Survey and security services, coastguards and air arms ask us for an aircraft that can watch an area all day without a crew over it. We are a small firm that builds to order for single customers, so each one leaves with small differences in fit-out. The product is a fixed-wing reconnaissance drone that takes off and lands on its own wheels. It works from mown grass strips where petrol is the only fuel kept, in sun and light rain.

It carries a day camera (44 x 44 x 70 mm, 190 g) and an infrared camera (30 x 30 x 55 mm, 85 g). The pictures go to the ground live. An engine failure must not end the flight. Two people bring the aircraft in a van and put it together beside the strip. They also reach batteries, fuel system and electronics there with hand tools.

| Need | Target or limit |
|---|---|
| Volume | 10 a year |
| Cost to build, without engines, cameras and electronics | 25,000 euros |
| Wingspan | at most 6.6 m |
| Longest side of any piece in the van | at most 2.5 m |
| Take-off mass, full of fuel | at most 80 kg |
| Endurance at 80 km/h, cameras running | at least 8 h |
| Take-off run on mown grass | at most 250 m |
| After an engine failure | holds height at 80 km/h |
| Flight load | 3.8 g, with 1.5 on top before yield |
| Landing sink, on both main wheels | 1.8 m/s |
| Propeller to ground, in the hardest landing | at least 100 mm |
| Camera view | level ahead, straight down, and level to either side |
| Electrical supply, also from the ground | 24 V |
| Air temperature | -10 to 40 °C |

## Design

**What eight hours and one dead engine ask for**

I start with drag, because it sets the fuel and the fuel sets the mass. I take 70 kg at take-off and size the structure for 75 kg. At 22 m/s (80 km/h) induced drag is W²/(q π b² e). With e = 0.85, a 6 m span gives about 17 N and a 4.5 m span 29 N. Against about 50 N in all, those 12 N cost a fifth more fuel, so I use most of the permitted span.

50 N at 22 m/s is 1.1 kW. At 60% propeller efficiency, plus 0.4 kW for the alternators, that is 2.2 kW at the shafts, or 1.1 kg of petrol an hour at 0.5 kg/kWh. Twelve kilograms (16 litres) should last about ten hours.

A single pusher engine would be lighter and simpler, but when it stops the flight is over. I take two 35 cc four-strokes of 2.4 kW. Each turns a 16 x 12 inch propeller directly: 2.7 N m at 8500 rpm, pulling about 90 N at rest and 64 N at 22 m/s. One engine therefore covers the 50 N with 14 N over. Its yaw, 64 N x 0.55 m = 35 N m, takes 16 N of side force at fins 2.2 m back.

**Where the camera, engines and tail go**

A camera ball under the belly sees well, but the pod's underside is only 210 mm up. A 152 mm ball there leaves 58 mm, and 18 mm with the legs closed. In the nose, its fork stands 224 mm above the ground, or 184 mm with the legs closed, and both propellers lie half a metre behind it.

A central fuselage could carry the tail, but engines and main legs would still need their own strong points in the wing. I put engine, leg and tail boom on one line 550 mm out each side. The pod then holds cameras, batteries, electronics, fuel and the nose leg.

All the fuel in the pod would need a tank about 500 mm longer at the same section. So 7.5 litres sit near the spar, one litre in each nacelle, and 3.3 litres in a drop tank under each wing joint, where the weight relieves the spar.

**The wing, and what the price does to it**

Moulded carbon skins would be lighter. At ten aircraft a year, the moulds and lay-up hours would eat the 25,000 euros. I let metal tube carry the bending and use vacuum-formed ABS, 1.15 mm thick, for the skins. Most ribs, and the webs, are laser-cut plywood, which needs no tooling.

At 75 kg and 3.8 g each half wing lifts 1.4 kN at about 1.35 m. After relief by the weights along it, 1135 N m remains at the pod. The centre spar is a 40 x 45 x 4 box of 6061-T6 with a section modulus of 7500 mm³: 151 MPa, and 227 with the factor, against a yield of 240. The outer spar, 40 x 35 x 4, sees 700 N m at the joint, which is 135 MPa.

The joints lie 890 mm out, so that an outer wing with its joiner is 2.25 m long. The joiner is milled from 7075-T6 with the 1.5° dihedral in it. Beside its bolt hole it is 26.6 mm high and 26.6 mm wide net: 700 N m / 3140 mm³ = 223 MPa, which is why it isn't 6061.

In a 40 m/s dive I allow 40 N m of twist on each half wing. Over a 17,000 mm² box that is 1.2 N/mm of shear, which ABS can take only if the box is closed. A spruce strip in the nose and a plywood spar at the rear therefore close it, and plywood webs tie the main spar to both skins. The flat underside, in bays up to about 220 mm square, buckles at 0.6 to 1 N/mm, so it still needs stringers. Six milled aluminium ribs, 18 mm thick, lead pod and boom loads into the spar through M6 bolts. In the pod these bolts enter two 16 x 30 rails, at 70 MPa beside the thread.

**Booms and tail**

The front booms are 38.1 x 1.5 aluminium tube with a bonded 34.9 x 1.5 liner, and the rear booms are 34.9 x 1.2. Even so, a boom gives 0.8 mm per newton at the tail. A 120 N tail load, 60 N a side, moves it 48 mm. Without the liner it would be half as much again. Stock tube is cheap, but the softness stays open: the flutter speed must be worked out before a careful test, and the booms stiffened if it doesn't lie well above the 40 m/s dive. Each boom parts at a lapped joint with two M4 bolts, so the whole tail comes off.

**Landing gear**

At 75 kg and 2.1 m/s each main leg must take about 90 J: 83 J of motion, and some of the weight's own work. A leaf spring would hand most of it back as a bounce, so each leg is a telescopic strut with an oil-and-gas cartridge of 70 mm stroke and 1.7 kN. The axle trails 70 mm, so the piston sees 119 N m. With an 18.5 mm bore its modulus is 1070 mm³, which gives 112 MPa. I allow 195 MPa with wheel drag added, and make it of 420 stainless steel. The propeller tips stand 154 mm up, and 114 mm with the legs closed.

The main axles lie far enough behind the centre of gravity to leave 9% of the weight on the nose wheel. To hold that balance both batteries sit well forward, and the nose leg's block is mild steel. Its 1.5 kg works as ballast that I'd otherwise have to add.

**What moves the surfaces and the camera**

Ten equal sealed servos keep spares simple. The elevator is as large as an aileron but turns further, 25°, so it is the hardest surface: 551 Pa (30 m/s) x 0.112 m² x 0.105 m x 0.25 = 1.6 N m. A servo gives 1.6 N m continuously, or 1.8 through a 26 mm arm and a 30 mm horn, and 5.7 at stall. Steering needs about 62 N x 0.7 x 28 mm = 1.2 N m.

The turret rolls 135° each way and tilts from 45° up to 90° down. Rolled 90° and tilted fully, it looks level to the side. Both axes are direct drive, because gear play would show in the picture. The ball weighs about 0.75 kg. A 5 mm imbalance and a 0.1 s start to 120°/s need some 0.07 N m against 0.12 rated. Roll, with the fork added, needs roughly twice as much, against 0.42. Thin ball bearings carry both axes. The shafts are hollow for the cable, and end stops 5° past the driven ranges keep it from being wound up.

**Making ten a year**

Fairings, control surfaces, tips and the camera ball are sintered nylon: thin walls and odd shapes without tools, and easily changed for a customer. Long surfaces are dowelled together from 355 mm segments. Skins, pod tub and wing seats are formed ABS. Main spars, booms and hinge tubes are sawn stock. Bearing seats, struts and pistons are turned, and the two wing tank bodies and the main tank are rotationally moulded HDPE. Engines, servos, shock absorbers, cameras and electronics are bought.

**Wires, petrol and hands**

Two 25 Ah batteries and two 200 W alternators feed a 24 V bus, which also has an outside charging socket. Leads run over the main tank, into the wing and out through the ribs' holes. Keyed plugs sit at the wing and boom joints. Each drop tank has its own pump into the main tank, which feeds a header tank for each engine. Each ignition has its own switch and relay, so stopping one engine leaves the other running.

The centre wing is built first. The pod bolts under it, then tail cone, nose and hatch, the booms with legs and engines, the tail, the drop tanks and the outer wings. Under the hatch lies a deck with most of the electronics. The batteries sit below it and are charged in place, because the deck has to be unplugged and unscrewed before they can come out. The main tank slides out aft once the tail cone and its door are off. One side of each nacelle comes away for the header tank.

**Check against the brief**

- Volume: suited to 10 a year; no process needs a large run.
- Cost: not costed, which must be done before release. Formed ABS, laser-cut plywood, stock tube and printed nylon serve it.
- Span: met, 5.98 m of 6.6.
- Pieces in the van: met, limit 2.5 m; outer wing 2.25 m, centre section 2.12 m, tail 1.40 m. With its drop tanks on, the centre section is also nearly 1.9 m wide, so it asks for a wide van; the buyer must confirm his.
- Assembly and service beside the strip: to be tested with two people. The deck over the batteries reaches 83 mm aft of the hatch, and has to be slid forward and tilted out, or else be split.
- Take-off mass: met. 55 kg dry and 12 kg of petrol make 67 kg; my piece-by-piece sum, with 0.5 kg for the coat on the ABS, is nearer 58 kg dry, so 70 of 80.
- Endurance: to be tested; about 10 h estimated.
- Take-off run: to be tested. About 86 N net on 70 kg reaches 20 m/s in 163 m.
- One engine: to be tested. The 14 N margin must also cover the dead propeller's drag and the thrust that the running engine's alternator costs, about 5 N. That drag and the thrust lost at 40 °C must be worked out; above 9 N together they take stronger engines.
- 3.8 g: outer spars, joiner and rails hold by calculation. The centre spar's 227 MPa of 240 rests on an estimated lift arm, which must be worked out, or the wall thickened. The bonded joints are to be tested under static load.
- Sink of 1.8 m/s: to be drop-tested. 57 J a leg at 70 kg, plus the weight's work over the stroke, against 90 J. A landing on one wheel isn't covered.
- Propeller clearance: not shown. 114 mm with all legs closed leaves 14 for the tyres' squash and the engine's dip on its rubber mounts. Both must be calculated, and the legs lengthened if they take more.
- Camera view: met. To the side the picture lies turned by 90°, and has to be turned back on the screen. A radio sends it live; the buyer must name the range to be proved.
- 24 V: met; 25.2 V batteries, and a regulator behind the ground socket.
- Air temperature: not shown. From -10 to 40 °C the centre wing's ABS skins grow by 8 mm and its spar by 2, so the bond must be calculated for that, and a more elastic glue taken if it fails. Charging must be blocked below 0 °C.
- Weather: to be tested. Varnish, plugged bolt wells, drains and light paint help, but petrol attacks bare ABS, so spills must be wiped off. A leak inside the wing can't be, and could crack the skins that carry its twist. The paint on all ABS parts is therefore a water-based two-pack polyurethane, 0.05 mm thick. Those of centre wing and pod, where the hoses run, get it inside too, before they are bonded; glue faces stay bare. That is nearly 7 m² at 70 g, or 0.5 kg. Whether it keeps petrol out, at the edges of the glue as well, must still be proved before release on glued samples under stress.

design.py (build123d, millimetres) builds the pieces and their assembly, and ends with product, the parts list, where each made piece names the folder of its shop programs. Its other words: bodies: what moves as one, the first standing still; joins: how the copies of a body hold; joints: a tree, each at 0 in the pose drawn; stops: copies that meet at the end of a range; loops: pins that close a linkage; rolls: how it runs on the floor; cables: drawn only; order: each copy with the way it comes from, and how far; show: about six seconds of the product at work; along: threaded on before the wire is fixed; yearly: how many are made in a year; spec: the ratings, loads, sizes and flows of such a product; drives: what moves each axis; tools: tool points with their payload; balances: it walks, flies, swims or balances. Part 1 of 5:

FILE: design.py
"""Twin-engine, twin-boom reconnaissance drone. x points to the nose, y to the left wing, z up; the origin lies under the main legs."""
import functools
import math
from itertools import accumulate

from build123d import *

# ---------------------------------------------------------------- general sizes
SKIN, POD_SKIN = 1.15, 1.7
SHELL, GLUE, SEAM = 1.6, 0.1, 0.09  # wall of the sintered nylon fairings; bond line; what a formed edge stays off its seam
RIB, WEB, PLY, THICK_PLY, HARD_RIB = 3, 4, 6, 9, 18  # plywood stock, and last the milled aluminium ribs
PILOT, CLEAR = 2.3, {3: 3.4, 4: 4.5, 5: 5.5, 6: 6.6, 8: 9}  # holes for 2.9 tapping screws and for metric screws
RAIL_THREAD, SADDLE_THREAD, CAP_THREAD = 16, 13, 8  # depths of blind threads
WIDE_WASHERS = {5: (5.3, 15, 0, 1.2), 6: (6.4, 18, 0, 1.6)}  # ISO 7093, under heads and nuts that bear on plywood
SEAT_GRIP = 0.01  # a bearing's seat in aluminium is so much under its outer ring, as M7 is
LIP, LIP_BOSS = 16, (10, 1.2, 9)  # spigot between two shells; its insert bosses: diameter, from and to below the skin

# ---------------------------------------------------------------- wing; its own x is measured from the main spar, its z from the seam of the skins
WING_X, WING_Z = 30, 400
ROOT_CHORD, TIP_CHORD = 500, 360
SPAR_AT, CREST_AT, THICKNESS = 0.27, 0.3, 0.12  # shares of the chord
HALF = 14  # the flat underside lies this far below the seam; also half the thickness of the tail surfaces
WING_FOOT = WING_Z - HALF
CENTRE_HALF, JOINT_Y, PANEL, DIHEDRAL = 888, 890, 1792, 1.5
TIP_ROWS = [(0, 97, -263), (70, 88, -260), (140, 62, -256), (200, 15, -252), (250, -55, -248), (280, -122, -245), (300, -180, -243)]  # y, leading and trailing edge
PITOT_Y, PITOT_D, PITOT_XS = 55, 8, (55, 240)  # the air-data probe stands ahead of the left tip, clear of propellers and turret
LIGHT_AT, TIP_WEB_X = (-200, -8.5), -38  # x and z of the navigation light
CONTROL_CHORD, RUDDER_CHORD, NOSE_R, EDGE_R = 105, 82, 13, 0.9
SHROUD, REAR_SPAR_AT = 8, 15  # the skins end and the rear spar begins this far ahead of the hinge line
# At 75 kg and 3.8 g the spars carry 1135 N m at the pod (151 MPa) and 700 N m at the joint (135 MPa); 1.5 times that stays under the yield of 240.
SPAR_W, SPAR_WALL, SPAR_FOOT, CENTRE_SPAR_H, OUTER_SPAR_H = 40, 4, -8, 45, 35  # box tubes
OUTER_SPAR_END, TIP_SPAR_FROM, TIP_SPAR_H, TIP_SOCKET = 1400, 1280, 24, 40
CENTRE_WEBS = {"Short spar web": (136, (0, 657, 801)), "Long spar web": (210, (193, 408))}  # length and middles; they tie the spar to both skins
NOSE_STRIP, NOSE_FACETS = 10, (-5, -1.5, 2, 6)  # backs the skins' seam at the leading edge: its depth, and the heights of its corners
STRINGER_X, STRINGER = -92, (8, 6)  # under the upper skin of the outer panels
RIB_POCKETS, RIB_POCKET, RIB_FLANGE = [(25, 100), (-148, -40), (-205, -152)], (15, 7), 5.5  # in the hard ribs: from and to; depth and corner; from the wing's outside
PEG, PEG_XS = (6, 20), (-11, -45)  # beech dowels, that locate the hard ribs and key the segments of a surface to each other
JOINER_IN, JOINER_OUT, JOINER_BOLTS, JOINER_HOLES = 150, 200, (-26, 14), (-125, -92, -59, 50, 80, 110, 140, 170)
JOINER_HOLE, JOINER_ACCESS, HOSE_HOLE, CAP_PILOT = 18, 10, 8, 16
CENTRE_RIBS, OUTER_RIBS, TENON = (300, 730), (300, 620, 940, 1170, 1490), 8
POD_BOLT_Y, BOOM_BOLT_Y, BOLT_XS, BOLT_SEAT, BOLT_BORE = 78, 27, (-30, -215), 11, 11  # M6 bolts down through the hard ribs
SLEEVE_HOLE, SLEEVE_HEAD = 9, 2  # each of these bolts tightens on a sleeve that is bonded in the rib and passes the skin
BOLT_SLEEVE = [(BOLT_BORE - GLUE, SLEEVE_HEAD), (SLEEVE_HOLE - GLUE, BOLT_SEAT + HALF - SLEEVE_HEAD)], [(CLEAR[6], BOLT_SEAT + HALF)]
NOSE_WAY, MID_WAY, AFT_WAY, REAR_WAY, WAY_Z = 70, -60, -125, -180, 12  # lightening holes that the cables and hoses run through
HARD_RIB_WAY, RIB_BUSH = 30, (33, 26, 5)  # the cables' holes in the hard ribs; flange, bore and length of the bushes that line them
DOWEL, DOWEL_X, PLUG_D, PLUG_FLAT = 8, -180, 20, 9  # a flat on top clocks each plug and socket
SKIN_HOLES = [(NOSE_WAY, 0, 26), (-92, 0, 36), (NOSE_WAY, 502, 18), (-90, 550, 14), (MID_WAY, 879, 10)]  # x, y, diameter underneath
CAP_XS, CAP_W, CAP_TOP, CAP_SCREWS = (-150, 75), 76, 58, (36, -92)  # blister over the wing joint
SEGMENT, RUDDER_SEGMENT, SEGMENT_WALL, SEGMENT_GAP = 355, 218, 0.9, 4  # surfaces are built up from lengths that fit the printer
HINGE_TUBE, HINGE_W, HINGE_TONGUE, HINGE_SPREAD, RUDDER_SPREAD = (8, 1), 8, 10, 120, 70
HINGE_FIT, HINGE_FLOAT, PIN_LOCK = 0.3, 2, 10.5  # side play of the one hinge that locates a surface, and of the others; seat of the screw that locks the tube
FLAP_AT = [SEGMENT_GAP + SEGMENT * (k + 0.5) for k in (0, 1)]  # middles of the segments along the hinge line; the second of each has the horn
AILERON_AT = [2 * SEGMENT_GAP + SEGMENT * (k + 0.5) for k in (2, 3, 4)]

# ---------------------------------------------------------------- servos and linkages; a station's origin is on the hinge line, its linkage on -z
SERVO_CASE, SERVO_AXIS, SERVO_ZS, SERVO_EARS, EAR = (40.4, 20), 10.1, (-26.7, 10), 54.5, 2.5  # standard 40 x 20 servo
SERVO_MID = SERVO_AXIS - SERVO_CASE[0] / 2
SERVO_HOLES = [(SERVO_MID + u * 49.5 / 2, v * 5) for u in (-1, 1) for v in (-1, 1)]
ARM_R, HORN_R, ARM_ZS, BALL_W, ROD_END = 26, 30, (13, 17), 6, 21
LINK_Z = ARM_ZS[1] + BALL_W / 2
SERVO_AT = (80, -2, ARM_R - HORN_R)
TRAY_X, TRAY, TRAY_T, TRAY_OPENING, TRAY_SCREWS = 70, 84, 1.6, (64, 58), (60, 71)
SHELF_REACH, SHELF_HALF, SHELF_TENON = 44, 15, 20

# ---------------------------------------------------------------- booms and tail; a fin's own x is measured from the rudder hinge, the stabilizer's from the elevator hinge
BOOM_Y, BOOM_Z = 550, 366.5
FRONT_BOOM, REAR_BOOM = (38.1, 1.5), (34.9, 1.2)
BOOM_FRONT_X, BOOM_JOINT_X, BOOM_LAP, COLLAR_W, COLLAR_FLATS, BOOM_HOLE = 192, -1054, 120, 56, 44, 14
BOOM_BOLT_XS, BOOM_BOLT_HOLE = (BOOM_JOINT_X + 12, BOOM_JOINT_X + 44), 4.1  # two close-fitting M4 bolts at each joint
BOOM_MOUTH_X, PLUG_RING, PLUG_GAP = BOOM_JOINT_X + BOOM_LAP, 12, 2  # the tail's plug sits in the rear boom's mouth
BOOM_LINER, LINER_XS = (34.9, 1.5), (BOOM_MOUTH_X + PLUG_GAP + PLUG_RING, 60)  # bonded in the front boom; with it a boom gives 0.8 mm a newton at the tail
CLOCK_PIN, PLUG_PIN_X, FIN_PIN_X = (4, 40), 180, 60  # cross pins clock the firewall's plug and the fin on their booms
STAB_X, STAB_Z, STAB_NOSE, TAIL_NOSE = -2135, 650, 162, 48
STAB_HALF, STAB_RIB_Y, STAB_BOLTS, STAB_WAY, END_RIB = BOOM_Y - HALF - GLUE, 180, (40, 100), 70, 14
TAIL_SPAR, TAIL_SPAR_X = (16, 1), 124
FIN_X, FIN_FOOT, FIN_HEAD, FIN_RIB_Z, RUDDER_FOOT = -2238, 388, 735, 570, 362
FIN_EDGE = [(380, 560), (400, 492), (420, 422), (445, 368), (480, 331), (540, 303), (640, 275), (700, 252), (745, 225)]  # z, leading edge
FIN_TIP_ROWS = [(735, 231.5, 14), (758, 210, 13.6), (776, 182, 12.2), (789, 146, 9.6), (795, 112, 6.6), (798, 80, 3.5)]  # z, leading edge, half thickness
FIN_WAY = STAB_X - FIN_X + STAB_WAY
RUDDER_AT = [RUDDER_FOOT + RUDDER_SEGMENT * (k + 0.5) for k in (0, 1)]
SLEEVE_R, SLEEVE_END, SHOE_END, BOOM_REAR_X = 19, 380, 550, FIN_X + REAR_SPAR_AT + 2

# ---------------------------------------------------------------- pod and nacelles; rows are x, half width, bottom, widest line, top, fullness
POD_SEAM = 330
POD = [(-725, 59, 322, 385, 440, 0.68), (-620, 76, 280, 360, 451, 0.68), (-480, 92, 244, 336, 458, 0.68), (-400, 98, 230, POD_SEAM, 461, 0.68),
       (-150, 105, 213, POD_SEAM, 465, 0.68), (100, 105, 210, POD_SEAM, 465, 0.68), (400, 103, 209, POD_SEAM, 448, 0.68),
       (600, 99, 208, POD_SEAM, 434, 0.66), (750, 94, 211, POD_SEAM, 420, 0.64), (815, 91, 213, 320, 410, 0.61), (858, 86, 217, 307, 397, 0.57)]
TAIL_END, TUB_FROM, SADDLE_SPLIT, HATCH_FROM, TUB_TO, NOSE_END = -725, -362, 15, 345, 717, 858
HATCH_SCREWS = [(x, side, 1, t) for x in (HATCH_FROM + LIP / 2, TUB_TO - LIP / 2) for side in (-1, 1) for t in (0.1, 0.7)]  # x, side, up, way round the quadrant
NOSE_SCREWS = [(TUB_TO - LIP / 2, side, -1, t) for side in (-1, 1) for t in (0.1, 0.6)]
TAIL_SCREWS = [(TUB_FROM + LIP / 2, side, up, 0.12) for side in (-1, 1) for up in (-1, 1)]
SADDLE_SCREWS = [(x, side, 1, 0.85) for x in (TUB_FROM + LIP / 2, SADDLE_SPLIT - LIP / 2) for side in (-1, 1)]
TAIL_INSERTS, FRONT_SADDLE_INSERTS = TAIL_SCREWS + SADDLE_SCREWS[:2], SADDLE_SCREWS[2:] + HATCH_SCREWS[:4]
WING_NOSE_X, SEAT_GAP, SADDLE_WALL = WING_X + SPAR_AT * ROOT_CHORD, 0.3, 2.8
SWITCHES_AT, BLADE_AT = {"left": (490, -1, -1, 0.17), "right": (520, -1, -1, 0.17)}, (316, 1, -1, 0.999)  # an ignition switch for each engine
MASTER_AT, CHARGE_AT, PANEL_HOLE, PANEL_SEAT = (457, 1, -1, 0.3), (560, 1, -1, 0.3), 12.5, POD_SKIN + 0.35  # master switch and charging socket
VENT_AT, DRAINS_AT, DRAIN = (-300, 1, -1, 0.999), [(x, 1, -1, 0.999) for x in (-236, -140, 140, 236, 600)], 5  # under the tank's bays, and at the lowest point of the battery bay
HUMP_XS, HUMP_HALF, HUMP_FOOT, HUMP_TOP, HUMP_VENT = (-719, -557), 55, 385, 493, (-620, 452)
HUMP_X, LID, LID_SCREWS = sum(HUMP_XS) / 2, (132, 82, 2), (116, 66)
PUCK_AT, STUB_Z, PROBE_Z, PROBE_REACH = (-500, 0, 460), 368, 386, 70
BULKHEAD_XS, NOSE_BULKHEAD_X, CRADLE_XS = (-225, 246), 691, (-130, 150)  # rear faces
RAIL_W, RAIL_H, RAIL_XS = 16, 30, (BULKHEAD_XS[0] + PLY, BULKHEAD_XS[1])  # 105 N m at the front bolt at 3.8 g, which is 70 MPa
RAIL_SCREWS = (7, 23)  # two in each end, so far under the wing
FLOOR_Z, FLOOR_HALF, FLOOR_TENON, LONGERON, LONGERON_Y = 228, 55, 50, 12, 76
BEARER_Y, BEARER_H, BEARER_NOTCH = 20, 14, (28, 1.5)  # two stiffen the floor under the batteries
DECK_Z, DECK_XS, DECK_HALF, DECK_SCREWS = 322, (262, 620), 83, (375, 610)
TANK_HALF, TANK_ZS, TANK_R, TANK_WALL, TANK_CAP_Z, TANK_PORT = 80, (236, 364), 50, 3, 330, 24  # 7.5 litres
TANK_PLAY, TANK_END_PLAY, PAD_SQUEEZE, END_PAD, END_PAD_Z = 3, 7, 0.5, (8, 60, 36), 290  # foam takes up the moulding's scatter and swell
TANK_XS = (BULKHEAD_XS[0] + TANK_END_PLAY, BULKHEAD_XS[1] - TANK_END_PLAY)
DOOR_HALF, DOOR_ZS, DOOR_NOTCH, DOOR_HOLE, PUMP_AT = 87, (268, 371), (112, 26), 40, (55, 312)  # the tank slides out aft when this door is off
BATTERY, BATTERY_XS, BAND_W = (150, 110, 75), (382, 533), 25  # 7 x 5 cells of the 21700 size, as far forward as they go, for balance
BATTERY_STOP, STOP_XS = (100, 25), [x + way * (BATTERY[0] / 2 + PLY / 2 + 0.3) for x, way in zip(BATTERY_XS, (-1, 1))]
BOARD, BOARD_HOLES, BOARD_X, STANDOFF, HEADER_H, HEAVY_HEADER_H = (130, 100, 1.6), (120, 90), 440, 10, 11.5, 16
HEAVY_TERMINALS = {"rear battery": (-45, 42), "front battery": (-27, 42), "first servo": (-9, 42), "second servo": (9, 42)}  # XT60 plugs on the power board
TERMINALS = {**HEAVY_TERMINALS, "charger": (27, 42), "turret": (44, 42), "left switch": (-51.5, -12), "right switch": (-14.5, -12), "left ignition": (-47.5, -41), "right ignition": (-10.5, -41),
             "autopilot": (29.5, -41), "radio": (40.5, -30.5), "satellite": (54.5, -12)}
UNITS = {"Autopilot": (80, 50, 28), "Radio modem": (80, 50, 20), "Servo regulator": (64, 50, 22), "Charge regulator": (64, 50, 28),
         "Satellite modem": (70, 44, 22), "Engine controller": (60, 34, 20), "Gimbal driver": (40, 30, 10), "Mission computer": (80, 66, 38),
         "Transfer pump": (40, 24, 24)}  # length, width, height; two ears each
DECK_UNITS = {"Autopilot": (318, -38), "Radio modem": (318, 38), "Servo regulator": (560, -38), "Charge regulator": (560, 38)}
UNIT_EAR, NOSE_DRIVER_Z, TURRET_WAY_Z, COMPUTER_X = 4.5, 392, 360, 650
TURRET_WAY_Y = -14  # beside the steering link
THRUST_Z = 357
NACELLE = [(-345, 26, 343, 392, 420, 0.62), (-220, 44, 316, 388, 425, 0.64), (-90, 62, 278, 378, 430, 0.68), (25, 69, 262, 370, 438, 0.72), (120, 70, 260, 365, 471, 0.78),
           (190, 70, 260, 363, 478, 0.8), (240, 70, 260, 363, 478, 0.8), (310, 69, 267, 362, 478, 0.8), (365, 64, 283, 360, 476, 0.78), (398, 55, 301, 359, 470, 0.74), (415, 45, 316, 358, 460, 0.7)]
NACELLE_FROM, NACELLE_SPLIT, FIREWALL_X, COWL_FROM, COWL_TO = -338, 25, 200, 228, 415
EXHAUST_AT = (58, -38)  # x and y of the exhaust's header on the engine
TAILPIPE = [(74, -43, 0), (74, -40, -48), (74, 30, -104), (74, 92, -118)]  # blows out beside the keel, on the side away from the filler
SHIELD_BOX, SHIELD_T = ((245, 340), (-80, -28), (318, 466)), 1  # the cowl is lined where header and silencer pass it
COWL_SCREWS = [(COWL_FROM - LIP / 2, side, up, 0.42) for side in (-1, 1) for up in (-1, 1)]
NACELLE_SCREWS, NACELLE_TAB_ZS = [(NACELLE_SPLIT + LIP / 2, side, -1, t) for side in (-1, 1) for t in (0.06, 0.2)], (318, 364)
COWL_INLET, COWL_VENTS, COWL_VENT_Z, COWL_EXIT = (54, 44, 422), (280, 320, 360), 438, (96, 330)  # width, height, z; x of the side vents; width and front of the air exit
KEEL, KEEL_HALF, KEEL_R = [(-100, 320), (-28, 160), (214, 166), (222, 320)], 54, 18  # side outline: x, z
FUEL_DOT, HEADER_XS, HEADER_HALF, HEADER_ZS = (105, 244), (40, 195), 39, (180, 272)  # header tank of 1 litre
HEADER_BARBS, BARB, HANGER_XS, HANGER_T, HANGER_FOOT, HEADER_BAND = (90, 108, 160), 3.5, (66, 134), 8, 4, 20  # barbs for hose of 5 x 3
LEG_WELL = ((-70, 32), (-35, 35), (150, 190))  # the fork rises into the keel here
STORE_Y, STORE_X, STORE_Z, STORE_TILT, STORE_R, STORE_WALL = CENTRE_HALF - HARD_RIB / 2, -45, 303, 4, 52, 3
STORE_NOSE, STORE_BARREL, STORE_TAIL, STORE_PORT = 280, (140, -130), -280, (15, 10)  # along its own axis; place and diameter of the outlet
BUNG = [(STORE_PORT[1] + 2, 2), (STORE_PORT[1] + 0.8, 4), (16, 3)]  # bead, neck and flange
PYLON_XS, PYLON_W, STRAP_XS, STRAP_W, STRAP_T, STRAP_RISE = (-215, 100), 26, (-95, 100), 30, 0.8, 60

# ---------------------------------------------------------------- engines; an engine's own x runs from its mounting face
PLUG_FLANGE, PLUG_SCREWS, ISOLATOR, ENGINE_HOLES, ENGINE_LENGTH = (70, 8), 38, 20, (100, 60), 191.5
ENGINE_X, CYLINDER_X, CONTROLLER_Z, FIREWALL_WAYS = FIREWALL_X + THICK_PLY + ISOLATOR, 92, 440, [(-22, 296), (48, 412)]
THROTTLE_AT, THROTTLE_SERVO, THROTTLE_IDLE, THROTTLE_TURN = (SHELF_REACH - ISOLATOR, 60), (18, -55), 145, 75  # x and z of the butterfly; y and z of its servo; arm angles
PROP_R, PROP_PITCH, PROP_HUB, PROP_SEAT, PROP_ANGLES = 203, 305, (36, 22), 10, {-1: -16, 1: -83}
# At 8500 rpm the blades take the engine's 2.7 N m and pull 90 N at rest and 64 N at 22 m/s, where the aircraft's drag is about 50 N.
PROP_BLADE = [(14, 24, 0.62), (32, 26, 0.42), (60, 32, 0.2), (95, 41, 0.12), (135, 42, 0.09), (170, 33, 0.08), (192, 21, 0.08), (PROP_R, 7, 0.16)]  # radius, chord, thickness by chord
SPINNER_R, SPINNER_LENGTH, SPINNER_POST, SPINNER_SEAT = 32, 110, 50, 100

# ---------------------------------------------------------------- landing gear; turned pieces are lists of (diameter, length) from z = 0
NOSE_LEG_X, WHEEL_R, TYRE_W, AXLE_EYE = 738, 58, 40, 13
TRAILS = {"Nose fork plate": 28, "Main fork plate": 70}  # the main axles lie about 11 degrees behind the centre of gravity, and the nose wheel carries 9%
# A sink of 2.1 m/s at 75 kg brings 90 J to each main leg; over 70 mm its shock absorber takes that with 1.7 kN, which is 195 MPa in the piston.
LEG_TRAVEL = (-30, 40)  # from the place where it stands loaded
STRUT_Z, STRUT_BOLT_Z, GUIDE_PIN, GUIDE_PIN_Z, GUIDE_SLOT, STRUT_BOLT_HOLE = 184, 337, (6, 12), 281, 6.1, 5.1
GUIDE_SLOT_ZS = (GUIDE_PIN_Z + LEG_TRAVEL[0], GUIDE_PIN_Z + LEG_TRAVEL[1] + 2)  # the rubber ring ends the stroke before the slot does
GUIDE_PIN_HOLE = GUIDE_PIN[0] - 0.03  # reamed for a press fit
LEG_BUSH, WIPER, BUMP_RING = (25, 28, 20), (25, 32, 5), (25, 40, 4)  # bore, outside, length
STRUT = [(40, 44), (34.95, 115)], [WIPER[1:], (LEG_BUSH[1], 142)]
CROWN, CROWN_Z, CROWN_BORE, CROWN_SCREW_X, FORK_T, FORK_HOLE = (56, 48, 18), 122, 24, 20, 5, 6.4
SHOCK_D, SHOCK_ROD, SHOCK_ZS, SHOCK_PIN, SHOCK_PIN_HOLE = 18, (8, 112), (123, 268), (6, 45), 6.1  # the cartridge lies in the piston, and its rod hangs on the strut's cross bolt
PISTON, ROD_HOLE = ([(CROWN_BORE + 0.06, CROWN[2]), (LEG_BUSH[0] - 0.04, 133), (22, 16)], [(SHOCK_D + 0.5, 148)]), 9
GUIDE_SLEEVE = [(LEG_BUSH[1] - 0.1, PISTON[0][2][1])], [(PISTON[0][2][0] + 0.05, PISTON[0][2][1])]  # the piston's upper bearing, 52 to 122 above the bush
HUB = [(62, 3), (54, 30), (62, 3)], [(22 - SEAT_GRIP, 7), (19, 22), (22 - SEAT_GRIP, 7)]
AXLE_SLEEVE, AXLE_SPACER = ([(12, 22)], [(8.2, 22)]), ([(12, 6)], [(8.2, 6)])
MOUNT_T, SADDLE_T, MOUNT_HALF, MOUNT_KNEE, MOUNT_FOOT = 48, 16, 36, 342, (23, 295)
BLOCK_XS, BLOCK_HALF, BLOCK_ZS, BLOCK_SCREWS, BUSH = (700, 764), 25, (230, 326.7), (12, (248, 292)), (35, 39, 16, 47, 2)
BLOCK_CHAMFER = 1.5  # clears the radius under the bushes' flanges
TILLER_ZS, TILLER_R = (329, 345), 24  # leaves the strut 0.3 of end play
BOOM_PLUG = [PLUG_FLANGE, (35, 36)], [(28, 44)]
SPINNER_PLATE = [(2 * SPINNER_R, 2), (2 * SPINNER_R - 2 * SHELL - 0.3, 4), (36, 4)], [(10.05, PROP_SEAT)]

# ---------------------------------------------------------------- camera turret
TURRET_X, TURRET_Z, BALL_R, BALL_HALF, BALL_FACE, BALL_MOUTH, FACE_R, FACE_T = 990, 302, 76, 59, 46, 53, 58, 2
FORK_R, FORK_XS, FORK_FLOOR, FORK_WALL, CHEEK_SEAT, CHEEK_COVER = 78, (-130, -45), (-120, -116), 2.2, 66, (54, 73, 1.5)
ROLL_FACE, ROLL_FLANGE_PCD, ROLL_CAP_PCD, ROLL_SHAFT_PCD, STUB_PCD, ROLL_LEADS, LEAD_HOLE = -128, 82, 58, 40, 41, 33, 5
ROLL_REACH, TILT_RANGE, OVERRUN = 135, (-45, 90), 5  # the end stops lie so far past the driven ranges, and keep the cable from being twisted off
ROLL_LUG_RS, ROLL_LUG_H, ROLL_LUG_ARC = (62, 70), 10, 180 - ROLL_REACH - OVERRUN  # one on the nose cap and one in the fork's collar
TILT_LUG_RS, TILT_LUG_DIP, TILT_LUG_ARC, TILT_LUG_PLAY = (34, 42), 3, 20, 0.6  # on the fork's left cheek; it runs in a groove in the ball
ROLL_HOUSING = [(96, 4), (66, 40)], [(42 - SEAT_GRIP, 7), (39, 3), (47, 5), (50.05, 29)]
ROLL_CAP = [(50, 8), (66, 4), (46, 14)], [(29.5, 5), (32 - SEAT_GRIP, 7), (40.05, 14)]
ROLL_SHAFT = [(20, 4), (48, 6), (33, 2), (30, 15), (25.97, 17), (20, 16), (19, 1.3), (20, 2.7), (16.97, 10)], [(10, 74)]
TILT_HUB = [(58, 2), (48, 24)], [(42 - SEAT_GRIP, 7), (38, 5.5), (40.05, 13.5)]
TILT_STUB = [(48, 2.5), (33, 7), (29.97, 8), (20, 4), (16.97, 12)], [(9, 33.5)]  # slides out through its bearing with rotor or encoder ring on it
ROLL_MOTOR, TILT_MOTOR = (50, 35, 26, 14, 4), (40, 27, 17, 10, 3)  # outside, air gap, bore, stack, end windings
CAMERAS = {"Day camera": (-8, 20, 44, 70, 38), "Infrared camera": (16, -25, 30, 55, 26)}  # y, z, body width and length, window
CAMERA_WAY_D, INTERFACE, INTERFACE_AT = 12, (8, 26, 18), (-4, 20)  # the cameras' interface module, and its y and z behind their plate
CAMERA_PLATE_X, CAMERA_PLATE, CAMERA_PLATE_SCREWS, DRIVER_Z, CAMERA_WAY, FACE_SCREWS = -37, (62, 90), [(23, 31), (-22, -32)], -6, (22, 17), (86, 60)


# ================================================================ shapes that several pieces share
BASE, TOP = (Align.CENTER, Align.CENTER, Align.MIN), (Align.CENTER, Align.CENTER, Align.MAX)
SIDES = (-1, 1)
FAR = 4000


def block(xs, ys, zs):
    return Solid.make_box(xs[1] - xs[0], ys[1] - ys[0], zs[1] - zs[0], Plane((xs[0], ys[0], zs[0])))


def rod(diameter, start, end):
    way = Vector(end) - Vector(start)
    return Solid.make_cylinder(diameter / 2, way.length, Plane(start, z_dir=way))


def sector(plane, radii, heights, angles):
    """A part of a ring about the plane's z, between two angles from its x."""
    with BuildPart() as part:
        with BuildSketch(Plane.XZ) as section:
            with Locations((radii[0], heights[0])):
                Rectangle(radii[1] - radii[0], heights[1] - heights[0], align=Align.MIN)
        revolve(section.sketch, Axis.Z, angles[1] - angles[0])
    return plane.location * Rot(0, 0, angles[0]) * part.part


def roll_lug(face, way, up):
    """An end stop of the turret's roll: it stands on a face, along x or against it, above or below the axis."""
    return sector(Plane(face, (0, 0, up), (way, 0, 0)), ROLL_LUG_RS, (0, ROLL_LUG_H), (-ROLL_LUG_ARC / 2, ROLL_LUG_ARC / 2))


def corners(width, height):
    return [(u * width / 2, v * height / 2) for u in SIDES for v in SIDES]


def bolt_circle(diameter, count=4, start=45):
    return [(diameter / 2 * math.cos(a), diameter / 2 * math.sin(a)) for a in (math.radians(start + 360 * k / count) for k in range(count))]


def closed(*edges):
    """A wire through the edges in turn, with straight lines across the gaps."""
    gaps = [(a @ 1, b @ 0) for a, b in zip(edges, edges[1:] + edges[:1])]
    return Wire([e for edge, (a, b) in zip(edges, gaps) for e in [edge] + ([Edge.make_line(a, b)] if (a - b).length > 1e-4 else [])])


def backwards(edges):
    return [edge.reversed(reconstruct=True) for edge in edges[::-1]]


def between(rows, x):
    """The row at x, on smooth curves that pass through the given rows and never overshoot them."""
    k = min(max(sum(row[0] <= x for row in rows) - 1, 0), len(rows) - 2)
    rates = [[(v - u) / (b[0] - a[0]) for u, v in zip(a, b)] for a, b in zip(rows, rows[1:])]
    slopes = [rates[0], *([2 * p * q / (p + q) if p * q > 0 else 0 for p, q in zip(a, b)] for a, b in zip(rates, rates[1:])), rates[-1]]
    step = rows[k + 1][0] - rows[k][0]
    t = (x - rows[k][0]) / step
    return [(1 + 2 * t) * (1 - t) ** 2 * a + t * (1 - t) ** 2 * step * p + t * t * (3 - 2 * t) * b + t * t * (t - 1) * step * q
            for a, b, p, q in zip(rows[k], rows[k + 1], slopes[k], slopes[k + 1])]


def bezier(poles, t):
    while len(poles) > 1:
        poles = [a + (b - a) * t for a, b in zip(poles, poles[1:])]
    return poles[0]


def quadrant(rows, x, side, up, inset=0):
    """Poles of a quarter of a body's section, from its widest line (with 2 degrees of draft) to its crown (up = 1) or belly (-1)."""
    row, ahead = between(rows, x), between(rows, x + 0.5)
    half, low, mid, high = (row[i] + way * inset * math.hypot(1, 2 * (ahead[i] - row[i])) for i, way in ((1, -1), (2, 1), (3, 0), (4, -1)))
    rise, full = (high if up > 0 else low) - mid, row[5] + inset * (row[5] - 0.55) / half
    return [Vector(x, side * half, mid), Vector(x, side * (half - 0.035 * abs(rise) * full), mid + rise * full), Vector(x, side * half * full, mid + rise), Vector(x, 0, mid + rise)]


def ring(rows, x, inset=0, half=0):
    """A body's section at x; half = 1 or -1 gives only what lies above or below its widest line."""
    return closed(*(Edge.make_bezier(*quadrant(rows, x, side * up, up, inset)[::side]) for up in ((half,) if half else (1, -1)) for side in (1, -1)))


def stations(start, end):
    count = min(max(round(abs(end - start) / 14), 2), 24)
    return [start + (end - start) * k / count for k in range(count + 1)]


def hull(rows, start, end, inset=0, half=0):
    """The smooth body of pod or nacelle between two stations."""
    return Solid.make_loft([ring(rows, x, inset, half) for x in stations(start, end)])


def half_shell(rows, start, end, half, wall, inset=0):
    """The wall of a body above or below its widest line."""
    arch = lambda x, depth: [Edge.make_bezier(*quadrant(rows, x, side, half, depth)[::side]) for side in (1, -1)]
    return Solid.make_loft([closed(*arch(x, inset), *backwards(arch(x, inset + wall))) for x in stations(start, end)])


def spigot(rows, x, way, wall):
    """The lip by which a shell that ends at x slides into its neighbour, whose wall is given."""
    prism = lambda inset, back, ahead: Solid.extrude(Face(ring(rows, x, inset)).translate((-way * back, 0, 0)), (way * (back + ahead), 0, 0))
    outside = hull(rows, *sorted((x, x - way * 4)), inset=0.7) + prism(wall + 0.15, 2, LIP)
    return outside - prism(wall + 0.15 + SHELL, 5, LIP + 1)


def on_hull(rows, x, side, up, t, depth=0):
    """A place on a body's skin, t of the way round a quadrant, with z pointing out."""
    point = lambda x, t: bezier(quadrant(rows, x, side, up), t)
    along = point(x + 0.5, t) - point(x - 0.5, t)
    out = (point(x, t + 0.001) - point(x, t - 0.001)).cross(along).normalized() * side * up
    return Plane(point(x, t) - out * depth, along, out).location


def through_hull(rows, spots, diameter, start=-2, end=4):
    """Pins square to a body's skin, from one depth below it to another."""
    return [on_hull(rows, *spot) * rod(diameter, (0, 0, -start), (0, 0, -end)) for spot in spots]


def lip_bosses(rows, spots, wall):
    return through_hull(rows, spots, LIP_BOSS[0], wall + LIP_BOSS[1], wall + LIP_BOSS[2])


def inset_curve(poles, inset, rake=0):
    """A Bezier curve in a plane of constant y, moved to its left by inset; further where a raked edge cuts the wall aslant."""
    points, rates = [], [b - a for a, b in zip(poles, poles[1:])]
    for k in range(17):
        t = (k / 16) ** 1.5
        way = bezier(rates, t).normalized()
        left = Vector(-way.Z, 0, way.X * (k > 0 or abs(way.Z) < 0.5)).normalized()
        points.append(bezier(poles, t) + Vector(left.X * (1 + rake * rake), 0, left.Z) * inset / math.hypot(1, rake * left.X))
    return Edge.make_spline(points, parameters=list(range(17)))


def chord_at(y):
    return ROOT_CHORD + (TIP_CHORD - ROOT_CHORD) * y / PANEL


def hinge_x(chord):
    return CONTROL_CHORD - (1 - SPAR_AT) * chord


SWEEP = math.degrees(math.atan((hinge_x(TIP_CHORD) - hinge_x(ROOT_CHORD)) / PANEL))  # of the outer panel's hinge line
DROOP = math.degrees(math.asin((NOSE_R - EDGE_R) / CONTROL_CHORD))  # lays a wing surface's underside level
HINGE_LENGTH = PANEL / math.cos(math.radians(SWEEP))
WING_HINGES = [FLAP_AT[0], *(at + u * HINGE_SPREAD for at in (FLAP_AT[1], AILERON_AT[1]) for u in SIDES), AILERON_AT[0], AILERON_AT[2]]
STAB_HINGES = [u * at for at in (HINGE_SPREAD, SEGMENT) for u in SIDES]
FIN_HINGES = [RUDDER_AT[0] - RUDDER_SPREAD, RUDDER_AT[0] + RUDDER_SPREAD, RUDDER_AT[1]]
HARD_RIB_YS = [side * y for y in (POD_BOLT_Y, BOOM_Y - BOOM_BOLT_Y, BOOM_Y + BOOM_BOLT_Y) for side in SIDES]


def hinge_line(side=1):
    return Pos(hinge_x(ROOT_CHORD), 0, 0) * Rot(0, 0, -side * SWEEP)


def foil_poles(chord, y):
    """The flat-bottomed wing section as three curves: upper nose, back (to the hinge line) and lower nose."""
    nose, crest, top, rear = SPAR_AT * chord, (SPAR_AT - CREST_AT) * chord, THICKNESS * chord - HALF, hinge_x(chord)
    run, end = (crest - rear) / 3, NOSE_R - 0.5
    curves = ([(nose, 0), (nose - 1, 0.5 * top), (nose - 0.13 * chord, top), (crest, top)],
              [(crest, top), (crest - run, top), (rear + run, end + 0.56 * (top - end)), (rear, end)],
              [(nose, 0), (nose - 0.5, -0.75 * HALF), (nose - 0.06 * chord, -HALF), (nose - 0.2 * chord, -HALF)])
    return [[Vector(x, y, z) for x, z in curve] for curve in curves]


def foil_side(chord, y, up, inset=0):
    """The upper or lower side of the wing's section, from the leading edge to the hinge line."""
    nose, back, chin = foil_poles(chord, y)
    if up > 0:
        return [inset_curve(nose, inset), inset_curve(back, inset)]
    chin = inset_curve(chin, -inset)
    return [chin, Edge.make_line(chin @ 1, (hinge_x(chord), y, inset - HALF))]


def foil(chord, y, inset=0):
    return closed(*foil_side(chord, y, 1, inset), *backwards(foil_side(chord, y, -1, inset)))


def wing_top(x, chord=ROOT_CHORD):
    """Height of the wing's upper face at x."""
    points = [bezier(curve, k / 400) for curve in foil_poles(chord, 0)[:2] for k in range(401)]
    return min(points, key=lambda p: abs(p.X - x)).Z


def under_skin(x, chord=ROOT_CHORD):
    """Height of the bond line under the upper skin, at an x behind the crest."""
    back = foil_poles(chord, 0)[1]
    t = (back[0].X - x) / (back[0].X - back[3].X)
    way = bezier([b - a for a, b in zip(back, back[1:])], t)
    return bezier(back, t).Z - (SKIN + GLUE) * math.hypot(1, way.Z / way.X)


def keyed(grow=0):
    """Section of a plug or socket, with its flat toward +x."""
    with BuildSketch(mode=Mode.PRIVATE) as section:
        Circle(PLUG_D / 2 + grow)
        with Locations((PLUG_FLAT + grow, 0)):
            Rectangle(PLUG_D, PLUG_D, align=(Align.MIN, Align.CENTER), mode=Mode.SUBTRACT)
    return section.sketch.face()


def flat_up(at, way):
    """A place for a plug or a socket."""
    return Plane(at, x_dir=(0, 0, 1), z_dir=way).location


def wing_room(gap=GLUE):
    """The room that a fairing leaves for the centre wing, trailing edge included, in the aircraft's coordinates."""
    tail = hinge_x(ROOT_CHORD) - CONTROL_CHORD - gap
    edge = Edge.make_line((tail, -200, 2 * EDGE_R + gap - HALF), (tail, -200, -gap - HALF))
    section = closed(*foil_side(ROOT_CHORD, -200, 1, -gap), edge, *backwards(foil_side(ROOT_CHORD, -200, -1, -gap)[:1]))
    return Pos(WING_X, 0, WING_Z) * Solid.extrude(Face(section), (0, 400, 0))


def slab_side(nose, up, inset=0, half=HALF, rear=SHROUD, rake=0):
    """One side of the section of stabilizer and fins, in the XZ plane: a rounded nose and a flat."""
    run = min(TAIL_NOSE, 0.5 * nose)
    curve = inset_curve([Vector(nose, 0, 0), Vector(nose - 0.5, 0, up * 0.6 * half), Vector(nose - 0.5 * run, 0, up * half), Vector(nose - run, 0, up * half)], up * inset, rake)
    return [curve, Edge.make_line(curve @ 1, (rear, 0, up * (half - inset)))]


def slab(nose, inset=0, **sizes):
    return closed(*slab_side(nose, 1, inset, **sizes), *backwards(slab_side(nose, -1, inset, **sizes)))


def fin_level(z):
    """The fin's leading edge at height z, its rake there, and the place of its section, whose z lies along the aircraft's y."""
    return between(FIN_EDGE, z)[1], between(FIN_EDGE, z - 0.5)[1] - between(FIN_EDGE, z + 0.5)[1], Pos(0, 0, z) * Rot(-90, 0, 0)


def fin_heights(count=36):
    return [FIN_FOOT + (FIN_HEAD - FIN_FOOT) * (k / count) ** 1.5 for k in range(count + 1)]


def fin_station(side):
    """The rudder's servo station in the fin's coordinates; its linkage lies outboard."""
    return Pos(0, 0, RUDDER_AT[0]) * Rot(side * 90, 0, 0)


def wedge(chord, inset=0):
    """Section of a control surface in the XZ plane: a round nose about the hinge line and straight flanks."""
    r, lean, tip = NOSE_R - inset, math.asin((NOSE_R - EDGE_R) / chord), EDGE_R
    x, z, end = -r * math.sin(lean), r * math.cos(lean), -(r - tip * math.cos(lean)) / math.sin(lean)
    return Face(closed(Edge.make_three_point_arc((x, 0, -z), (r, 0, 0), (x, 0, z)), Edge.make_line((end, 0, tip), (end, 0, -tip))))


def tip_section(y, inset=0):
    _, nose, tail = between(TIP_ROWS, y)
    share, level = (nose - tail) / (TIP_ROWS[0][1] - TIP_ROWS[0][2]), HALF - 4
    shrunk = [[Vector(nose + (p.X - SPAR_AT * TIP_CHORD) * share, y, (p.Z + level) * share - level) for p in curve] for curve in foil_poles(TIP_CHORD, y)]
    floor, end = shrunk[2][3].Z + inset, tail + 10 * inset
    rake = nose - between(TIP_ROWS, y + 1)[1]
    edge = Edge.make_line((end, y, floor + 2 * EDGE_R - inset / 2), (end, y, floor))
    return closed(inset_curve(shrunk[0], inset, rake), inset_curve(shrunk[1], inset), edge, *backwards([inset_curve(shrunk[2], -inset, rake)]))


def keel(inset=0):
    with BuildPart() as part:
        with BuildSketch(Plane.XZ):
            Polygon(*KEEL, align=None)
            if inset:
                offset(amount=-inset, kind=Kind.INTERSECTION)
        extrude(amount=KEEL_HALF - inset, both=True)
        fillet(part.edges().filter_by(lambda e: e.center().Z < KEEL[0][1] - 10), KEEL_R - inset)
    return part.part


def hump(inset=0):
    with BuildPart() as part:
        with Locations((HUMP_X, 0, HUMP_FOOT + inset)):
            Box(HUMP_XS[1] - HUMP_XS[0] - 2 * inset, 2 * (HUMP_HALF - inset), HUMP_TOP - HUMP_FOOT - 2 * inset, align=BASE)
        fillet(part.edges().filter_by(Axis.Z), 24 - inset)
        fillet(part.edges().group_by(Axis.Z)[-1], 12 - inset)
    return part.part


def store(inset=0):
    """The drop tank's body along x: a blunt nose, a barrel and a pointed tail."""
    r, (front, back), nose, tail = STORE_R - inset, STORE_BARREL, STORE_NOSE - inset, STORE_TAIL + inset
    with BuildPart() as part:
        with BuildSketch():
            with BuildLine():
                Bezier((nose, 0), (nose, 0.55 * r), (front + 0.5 * (nose - front), r), (front, r))
                Line((front, r), (back, r))
                Bezier((back, r), (back - 75, r), (tail, 17 - 0.9 * inset), (tail, 0))
                Line((tail, 0), (nose, 0))
            make_face()
        revolve(axis=Axis.X)
    return part.part


STORE_PLACE = Pos(STORE_X, 0, STORE_Z) * Rot(0, -STORE_TILT, 0)
STORE_FILLER = Pos(STORE_PORT[0], STORE_R, 0) * Rot(-90, 0, 0)  # filler and vent, in the open on the tank's left side


def main_tank(inset=0):
    with BuildPart() as part:
        with Locations((sum(TANK_XS) / 2, 0, sum(TANK_ZS) / 2)):
            Box(TANK_XS[1] - TANK_XS[0] - 2 * inset, 2 * (TANK_HALF - inset), TANK_ZS[1] - TANK_ZS[0] - 2 * inset)
        fillet(part.edges().filter_by(Axis.X), TANK_R - inset)
        fillet(part.faces().filter_by(Axis.X).edges(), 15 - inset)
    return part.part


def tank_section(grow):
    return 2 * (TANK_HALF + grow), TANK_ZS[1] - TANK_ZS[0] + 2 * grow, TANK_R + grow


def spinner(inset=0):
    r, tip = SPINNER_R - inset, SPINNER_LENGTH - 7 * inset
    with BuildPart() as part:
        with BuildSketch(Plane.XZ):
            with BuildLine():
                Bezier((r, 8), (r, 50), (19 - inset, tip - 18), (5.5, tip))
                Polyline((5.5, tip), (0, tip), (0, 2), (r, 2), (r, 8))
            make_face()
        revolve(axis=Axis.Z)
    return part.part


def contour(steps, inside=False, edge=0.4):
    """(radius, z) along a turned surface, with a lead-in chamfer on every outer corner that has room for it."""
    ends, out, points = [0, *accumulate(length for _, length in steps)], -1 if inside else 1, []
    for k, (diameter, length) in enumerate(steps):
        r = diameter / 2
        for z, way, j in ((ends[k], 1, k - 1), (ends[k + 1], -1, k + 1)):
            step = out * (r - steps[j][0] / 2) if 0 <= j < len(steps) else 1
            points += [(r - out * edge, z), (r, z + way * edge)][::way] if step >= 1 and length > 2 else [(r, z)]
    return points


def length_of(sizes):
    return sum(length for _, length in sizes[0])


def turned(sizes):
    """A turned piece about z; a bore that is shorter than the piece is blind."""
    outer, inner = sizes
    depth = sum(length for _, length in inner)
    bore = contour(inner, inside=True) if inner else [(0, 0)]
    if depth < length_of(sizes) - 1e-6:
        bore = (bore[:-2] + [(inner[-1][0] / 2, depth), (0, depth)] if inner else bore) + [(0, length_of(sizes))]
    with BuildPart() as part:
        with BuildSketch(Plane.XZ):
            Polygon(*contour(outer), *bore[::-1], align=None)
        revolve(axis=Axis.Z)
    return part.part


def tube(size, start, end, holes=()):
    """Round tube of (diameter, wall) between two points, less the holes."""
    with BuildPart() as part:
        with BuildSketch(Plane(start, z_dir=Vector(end) - Vector(start))):
            Circle(size[0] / 2)
            Circle(size[0] / 2 - size[1], mode=Mode.SUBTRACT)
        extrude(amount=(Vector(end) - Vector(start)).length)
        for hole in holes:
            add(hole, mode=Mode.SUBTRACT)
    return part.part


# ================================================================ wing
def tray_cutout():
    """Opening and screw holes for a servo tray, in a station's coordinates."""
    with BuildPart() as part:
        with BuildSketch(Plane.XY.offset(-HALF - 1)):
            with Locations((TRAY_X, 0)):
                RectangleRounded(*TRAY_OPENING, 4)
                with Locations(*corners(*TRAY_SCREWS)):
                    Circle(CLEAR[3] / 2)
        extrude(amount=4)
    return part.part


def centre_skin_holes(up):
    """x, y and diameter of the holes in the centre wing's upper or lower skin."""
    holes = [(x, y, BOLT_BORE if up > 0 else SLEEVE_HOLE) for x in BOLT_XS for y in (*HARD_RIB_YS, -STORE_Y, STORE_Y)]
    others = [(0, JOINT_Y + JOINER_BOLTS[0], JOINER_ACCESS), *((x, STORE_Y, CLEAR[3]) for x in CAP_SCREWS)] if up > 0 else SKIN_HOLES
    return holes + sorted({(x, side * y, d) for x, y, d in others for side in SIDES})


def skin_section(chord, y, up):
    return closed(*foil_side(chord, y, up), *backwards(foil_side(chord, y, up, SKIN)))


def bond_line(up):
    """What is cut from a skin's edge to leave room for the glue at its seam."""
    return block((-FAR, FAR), (-FAR, FAR), sorted((up * SEAM, -up)))


def centre_skin(up):
    with BuildPart() as part:
        extrude(Face(skin_section(ROOT_CHORD, -CENTRE_HALF, up)), 2 * CENTRE_HALF, dir=(0, 1, 0))
        split(bisect_by=Plane.YZ.offset(hinge_x(ROOT_CHORD) + SHROUD))
        add(bond_line(up), mode=Mode.SUBTRACT)
        with BuildSketch():
            for x, y, d in centre_skin_holes(up):
                with Locations((x, y)):
                    Circle(d / 2)
        extrude(amount=60, both=True, mode=Mode.SUBTRACT)
    return part.part


def make_centre_upper_skin():
    return centre_skin(1)


def make_centre_lower_skin():
    return centre_skin(-1)


def panel_skin(up):
    with BuildPart() as part:
        add(Solid.make_loft([skin_section(chord_at(y), y, up) for y in (0, PANEL - GLUE)], ruled=True))
        add(bond_line(up), mode=Mode.SUBTRACT)
        add(hinge_line() * block((-50, SHROUD), (-50, PANEL + 50), (-60, 60)), mode=Mode.SUBTRACT)
        if up > 0:
            with Locations((0, JOINER_BOLTS[1], 0)):
                Cylinder(JOINER_ACCESS / 2, 60, align=BASE, mode=Mode.SUBTRACT)
        else:
            add([hinge_line() * Pos(0, at, 0) * tray_cutout() for at in (FLAP_AT[1], AILERON_AT[1])], mode=Mode.SUBTRACT)
    return part.part


def mirrored(left):
    with BuildPart() as part:
        add(mirror(left, Plane.XZ, mode=Mode.PRIVATE))
    return part.part


def make_left_upper_skin():
    return panel_skin(1)


def make_left_lower_skin():
    return panel_skin(-1)


def make_right_upper_skin():
    return mirrored(panel_skin(1))


def make_right_lower_skin():
    return mirrored(panel_skin(-1))


def rib_rear(chord):
    return hinge_x(chord) + REAR_SPAR_AT + WEB + GLUE


def rib_holes(chord, plug=False, bolts=False):
    """x, z and diameter of a rib's lightening holes; at the wing joint the plug and the dowel take the place of two."""
    xs = [x for x in (NOSE_WAY * chord / ROOT_CHORD, MID_WAY, AFT_WAY, REAR_WAY) if x > rib_rear(chord) + 25]
    holes = [(x, (wing_top(x, chord) - HALF) / 2, round(min(wing_top(x, chord) + HALF - 17, HARD_RIB_WAY if bolts else 40))) for x in xs]
    return holes[:2] + [(DOWEL_X, 4, DOWEL + (GLUE if bolts else 0.4))] if plug else holes


def wing_rib(chord, thickness, spar, tenon=True, **holes):
    """A rib about y = 0; spar is the width, foot and height of the opening for it. Its nose is cut back for the nose strip, and a panel's rib is notched for the stringer."""
    with BuildPart() as part:
        extrude(Face(foil(chord, 0, SKIN + GLUE)), thickness / 2, both=True)
        split(bisect_by=Plane.YZ.offset(rib_rear(chord)))
        split(bisect_by=Plane.YZ.offset(SPAR_AT * chord - NOSE_STRIP - GLUE), keep=Keep.BOTTOM)
        with BuildSketch(Plane.XZ):
            with Locations((rib_rear(chord), 0)):
                Rectangle(2 * WEB if tenon else 1, TENON, align=(Align.CENTER if tenon else Align.MIN, Align.CENTER))
        extrude(amount=thickness / 2, both=True)
        with BuildSketch(Plane.XZ):
            with Locations((0, spar[1] + spar[2] / 2)):
                Rectangle(spar[0] + 2 * GLUE, spar[2] + 2 * GLUE)
            for x, z, d in rib_holes(chord, **holes):
                with Locations((x, z)):
                    Circle(d / 2)
            if spar != CENTRE_SPAR:
                with Locations((STRINGER_X, under_skin(STRINGER_X, chord) - STRINGER[1] - 2 * GLUE)):
                    Rectangle(STRINGER[0] + 2 * GLUE, 2 * STRINGER[1], align=(Align.CENTER, Align.MIN))
        extrude(amount=thickness, both=True, mode=Mode.SUBTRACT)
        if holes.get("plug"):
            extrude(flat_up((AFT_WAY, 0, WAY_Z), (0, 1, 0)) * keyed(GLUE), thickness, both=True, mode=Mode.SUBTRACT)
    return part.part


CENTRE_SPAR, OUTER_SPAR = (SPAR_W, SPAR_FOOT, CENTRE_SPAR_H), (SPAR_W, SPAR_FOOT, OUTER_SPAR_H)
SPAR_CORE, SPAR_FLOOR = SPAR_W - 2 * (SPAR_WALL + GLUE), SPAR_FOOT + SPAR_WALL + GLUE
TIP_SPAR = (SPAR_CORE, SPAR_FLOOR, TIP_SPAR_H)
RIB_RELIEF = 2.5  # the router's cutter needs room in the corners of the spar's opening


def make_centre_rib():
    return wing_rib(ROOT_CHORD, RIB, CENTRE_SPAR)


def spar_reliefs():
    return [(u, SPAR_FOOT + CENTRE_SPAR_H / 2 + v) for u, v in corners(SPAR_W + 2 * GLUE - 2, CENTRE_SPAR_H + 2 * GLUE - 2)]

def hard_rib(end):
    """A thick rib that takes two M6 bolts; at the wing joint it also holds plug, dowel, blister and the drop tank's hose."""
    with BuildPart() as part:
        add(wing_rib(ROOT_CHORD, HARD_RIB, CENTRE_SPAR, tenon=False, plug=end, bolts=True))
        add([rod(2 * RIB_RELIEF, (x, -HARD_RIB, z), (x, HARD_RIB, z)) for x, z in spar_reliefs()], mode=Mode.SUBTRACT)
        with Locations(*[(x, 0, BOLT_SEAT - SLEEVE_HEAD) for x in BOLT_XS]):
            Cylinder(BOLT_BORE / 2, 50, align=BASE, mode=Mode.SUBTRACT)
            Cylinder(SLEEVE_HOLE / 2, 50, align=TOP, mode=Mode.SUBTRACT)
        if end:
            add([rod(PILOT, (x, 0, 60), (x, 0, wing_top(x) - CAP_PILOT)) for x in CAP_SCREWS], mode=Mode.SUBTRACT)
            add(rod(HOSE_HOLE, (MID_WAY, 0, -HALF), (MID_WAY, 0, WAY_Z)), mode=Mode.SUBTRACT)
    return part.part


def rib_pocket(start, end):
    with BuildSketch(mode=Mode.PRIVATE) as outline:
        Polygon((start, RIB_FLANGE - HALF), (end, RIB_FLANGE - HALF), *((x, round(wing_top(x) - RIB_FLANGE, 1)) for x in (end, start)), align=None)
        fillet(outline.vertices(), RIB_POCKET[1])
    return Plane.XZ.offset(HARD_RIB / 2) * outline.sketch.face()


def make_hard_rib():
    """A milled channel that leads the moments of pod, leg and boom into the spar; a dowel places it on the rear spar."""
    with BuildPart() as part:
        add(hard_rib(False))
        for start, end in RIB_POCKETS:
            extrude(rib_pocket(start, end), RIB_POCKET[0], dir=(0, 1, 0), mode=Mode.SUBTRACT)
        add(rod(PEG[0] + GLUE, (rib_rear(ROOT_CHORD) - 1, 0, 0), (rib_rear(ROOT_CHORD) + PEG[1] - WEB, 0, 0)), mode=Mode.SUBTRACT)
    return part.part


def make_end_rib():
    return hard_rib(True)


def make_bolt_sleeve():
    return turned(BOLT_SLEEVE)


def make_root_rib():
    return wing_rib(chord_at(PLY), PLY, OUTER_SPAR, tenon=False, plug=True)


def panel_rib(number):
    y = OUTER_RIBS[number]
    return wing_rib(chord_at(y + RIB / 2), RIB, OUTER_SPAR if y < OUTER_SPAR_END else TIP_SPAR)


def make_panel_rib_a():
    return panel_rib(0)


def make_panel_rib_b():
    return panel_rib(1)


def make_panel_rib_c():
    return panel_rib(2)


def make_panel_rib_d():
    return panel_rib(3)


def make_panel_rib_e():
    return panel_rib(4)


def make_tip_rib():
    return wing_rib(TIP_CHORD, PLY, TIP_SPAR, tenon=False)


def box_spar(height, ys, bolts):
    with BuildPart() as part:
        with BuildSketch(Plane.XZ.offset(-ys[0])):
            with Locations((0, SPAR_FOOT + height / 2)):
                Rectangle(SPAR_W, height)
                Rectangle(SPAR_W - 2 * SPAR_WALL, height - 2 * SPAR_WALL, mode=Mode.SUBTRACT)
        extrude(amount=ys[0] - ys[1])
        with Locations(*[(0, y, SPAR_FOOT + height) for y in bolts]):
            Hole(CLEAR[5] / 2, 2 * SPAR_WALL)
    return part.part


def make_centre_spar():
    return box_spar(CENTRE_SPAR_H, (-CENTRE_HALF, CENTRE_HALF), [side * (JOINT_Y + JOINER_BOLTS[0]) for side in SIDES])


def make_outer_spar():
    return box_spar(OUTER_SPAR_H, (0, OUTER_SPAR_END), JOINER_BOLTS[1:])


def make_tip_spar():
    with BuildPart() as part:
        with Locations((0, TIP_SPAR_FROM, SPAR_FLOOR)):
            Box(SPAR_CORE, PANEL + TIP_SOCKET - TIP_SPAR_FROM, TIP_SPAR_H, align=(Align.CENTER, Align.MIN, Align.MIN))
    return part.part


def spar_web(ys, tops):
    """A plywood web on the spar's back, from skin to skin, about x = 0."""
    with BuildPart() as part:
        with BuildSketch(Plane.YZ):
            Polygon((ys[0], SKIN + GLUE - HALF), (ys[1], SKIN + GLUE - HALF), (ys[1], tops[1]), (ys[0], tops[0]), align=None)
        extrude(amount=RIB / 2, both=True)
    return part.part


def web_x(y=0):
    """Middle of the web of the bay that begins at y."""
    return -(SPAR_W if y < OUTER_SPAR_END else SPAR_CORE) / 2 - GLUE - RIB / 2


def centre_web(name):
    return spar_web([u * CENTRE_WEBS[name][0] / 2 for u in SIDES], [under_skin(web_x() - RIB / 2)] * 2)


def make_short_spar_web():
    return centre_web("Short spar web")


def make_long_spar_web():
    return centre_web("Long spar web")


PANEL_BAYS = list(zip((PLY + 1, *(y + RIB for y in OUTER_RIBS)), (*(y - RIB for y in OUTER_RIBS), PANEL - PLY - 1)))


def panel_web(number):
    ys = PANEL_BAYS[number]
    return spar_web(ys, [under_skin(web_x(ys[0]) - RIB / 2, chord_at(y)) for y in ys])


def make_panel_web_a():
    return panel_web(0)


def make_panel_web_b():
    return panel_web(1)


def make_panel_web_c():
    return panel_web(2)


def make_panel_web_d():
    return panel_web(3)


def make_panel_web_e():
    return panel_web(4)


def make_panel_web_f():
    return panel_web(5)


def strip(outline, length):
    """A bevelled spruce strip about y = 0; its outline is of x and z."""
    with BuildPart() as part:
        with BuildSketch(Plane.XZ):
            Polygon(*outline, align=None)
        extrude(amount=length / 2, both=True)
    return part.part


def nose_outline(chord):
    """Facets inside the leading edge, which lies at x = 0; the chin is flattest at the root. Filled epoxy beds the skins on them."""
    def corner(z, chord):
        curve = foil_side(chord, 0, z, SKIN + GLUE)[0]
        return round(min((curve @ (k / 1000) for k in range(200)), key=lambda p: abs(p.Z - z)).X - SPAR_AT * chord - 0.03, 1), z

    return [(-NOSE_STRIP, NOSE_FACETS[0]), *(corner(z, chord if z > 0 else ROOT_CHORD) for z in NOSE_FACETS), (-NOSE_STRIP, NOSE_FACETS[-1])]


def make_centre_nose_strip():
    return strip(nose_outline(ROOT_CHORD), 2 * CENTRE_HALF)


def make_panel_nose_strip():
    return strip(nose_outline(TIP_CHORD), PANEL - 1)


def stringer_outline():
    """Its top has the skin's slope at half span, and lies at z = 0."""
    half, depth = STRINGER[0] / 2, STRINGER[1]
    rise = round(under_skin(STRINGER_X + half, chord_at(PANEL / 2)) - under_skin(STRINGER_X, chord_at(PANEL / 2)), 1)
    return [(-half, -depth), (half, -depth), (half, rise), (-half, -rise)]


def make_stringer():
    return strip(stringer_outline(), PANEL - 1)


def kinked(y, z):
    """y and z of a point of the outer panel, seen from the centre wing's side of the joint."""
    return tuple(Vector(y, z).rotate(Axis.Z, DIHEDRAL))[:2] if y > 0 else (y, z)


JOINER_W, JOINER_FLOOR = SPAR_CORE - 0.2, SPAR_FLOOR + 0.2  # 0.4 of play in the raw tubes; its bolts draw it up against their top walls
JOINER_TOPS = [SPAR_FOOT + height - SPAR_WALL - GLUE for height in (CENTRE_SPAR_H, OUTER_SPAR_H)]


def make_wing_joiner():
    """A bar with the dihedral in it, that sits in both spars."""
    with BuildPart() as part:
        with BuildSketch(Plane.YZ) as side:
            Polygon((-JOINER_IN, JOINER_FLOOR), (0, JOINER_FLOOR), kinked(JOINER_OUT, JOINER_FLOOR), kinked(JOINER_OUT, JOINER_TOPS[1]),
                    Vector(-4, JOINER_TOPS[1]).rotate(Axis.Z, DIHEDRAL), (-16, JOINER_TOPS[0]), (-JOINER_IN, JOINER_TOPS[0]), align=None)
            fillet(side.vertices().sort_by_distance((-4, JOINER_TOPS[1]))[0], 8)
            chamfer(side.vertices().filter_by(lambda v: abs(v.X) > 100), 2)
            with Locations(*[kinked(y, (JOINER_FLOOR + JOINER_TOPS[y > 0]) / 2) for y in JOINER_HOLES]):
                Circle(JOINER_HOLE / 2, mode=Mode.SUBTRACT)
        extrude(amount=JOINER_W / 2, both=True)
        add([Rot(DIHEDRAL * (y > 0), 0, 0) * rod(5, (0, y, 50), (0, y, -20)) for y in JOINER_BOLTS], mode=Mode.SUBTRACT)
    return part.part


def rear_spar(ys, ribs, hinges=(), tops=(HALF - SKIN - GLUE,) * 2, pegs=()):
    """A plywood web from skin to skin along a hinge line, about x = 0, with mortises for ribs and hinges."""
    with BuildPart() as part:
        with BuildSketch(Plane.YZ):
            Polygon((ys[0], SKIN + GLUE - HALF), (ys[1], SKIN + GLUE - HALF), (ys[1], tops[1]), (ys[0], tops[0]), align=None)
            for y in pegs:
                with Locations((y, 0)):
                    Circle((PEG[0] + GLUE) / 2, mode=Mode.SUBTRACT)
            with Locations(*[(y, 0) for y in ribs]):
                Rectangle(RIB + 0.5, TENON + 2 * GLUE, mode=Mode.SUBTRACT)
            for y in hinges:
                with Locations((y, 0)):
                    Rectangle(HINGE_W + 2 * GLUE, HINGE_TONGUE + 2 * GLUE, mode=Mode.SUBTRACT)
        extrude(amount=WEB / 2, both=True)
    return part.part
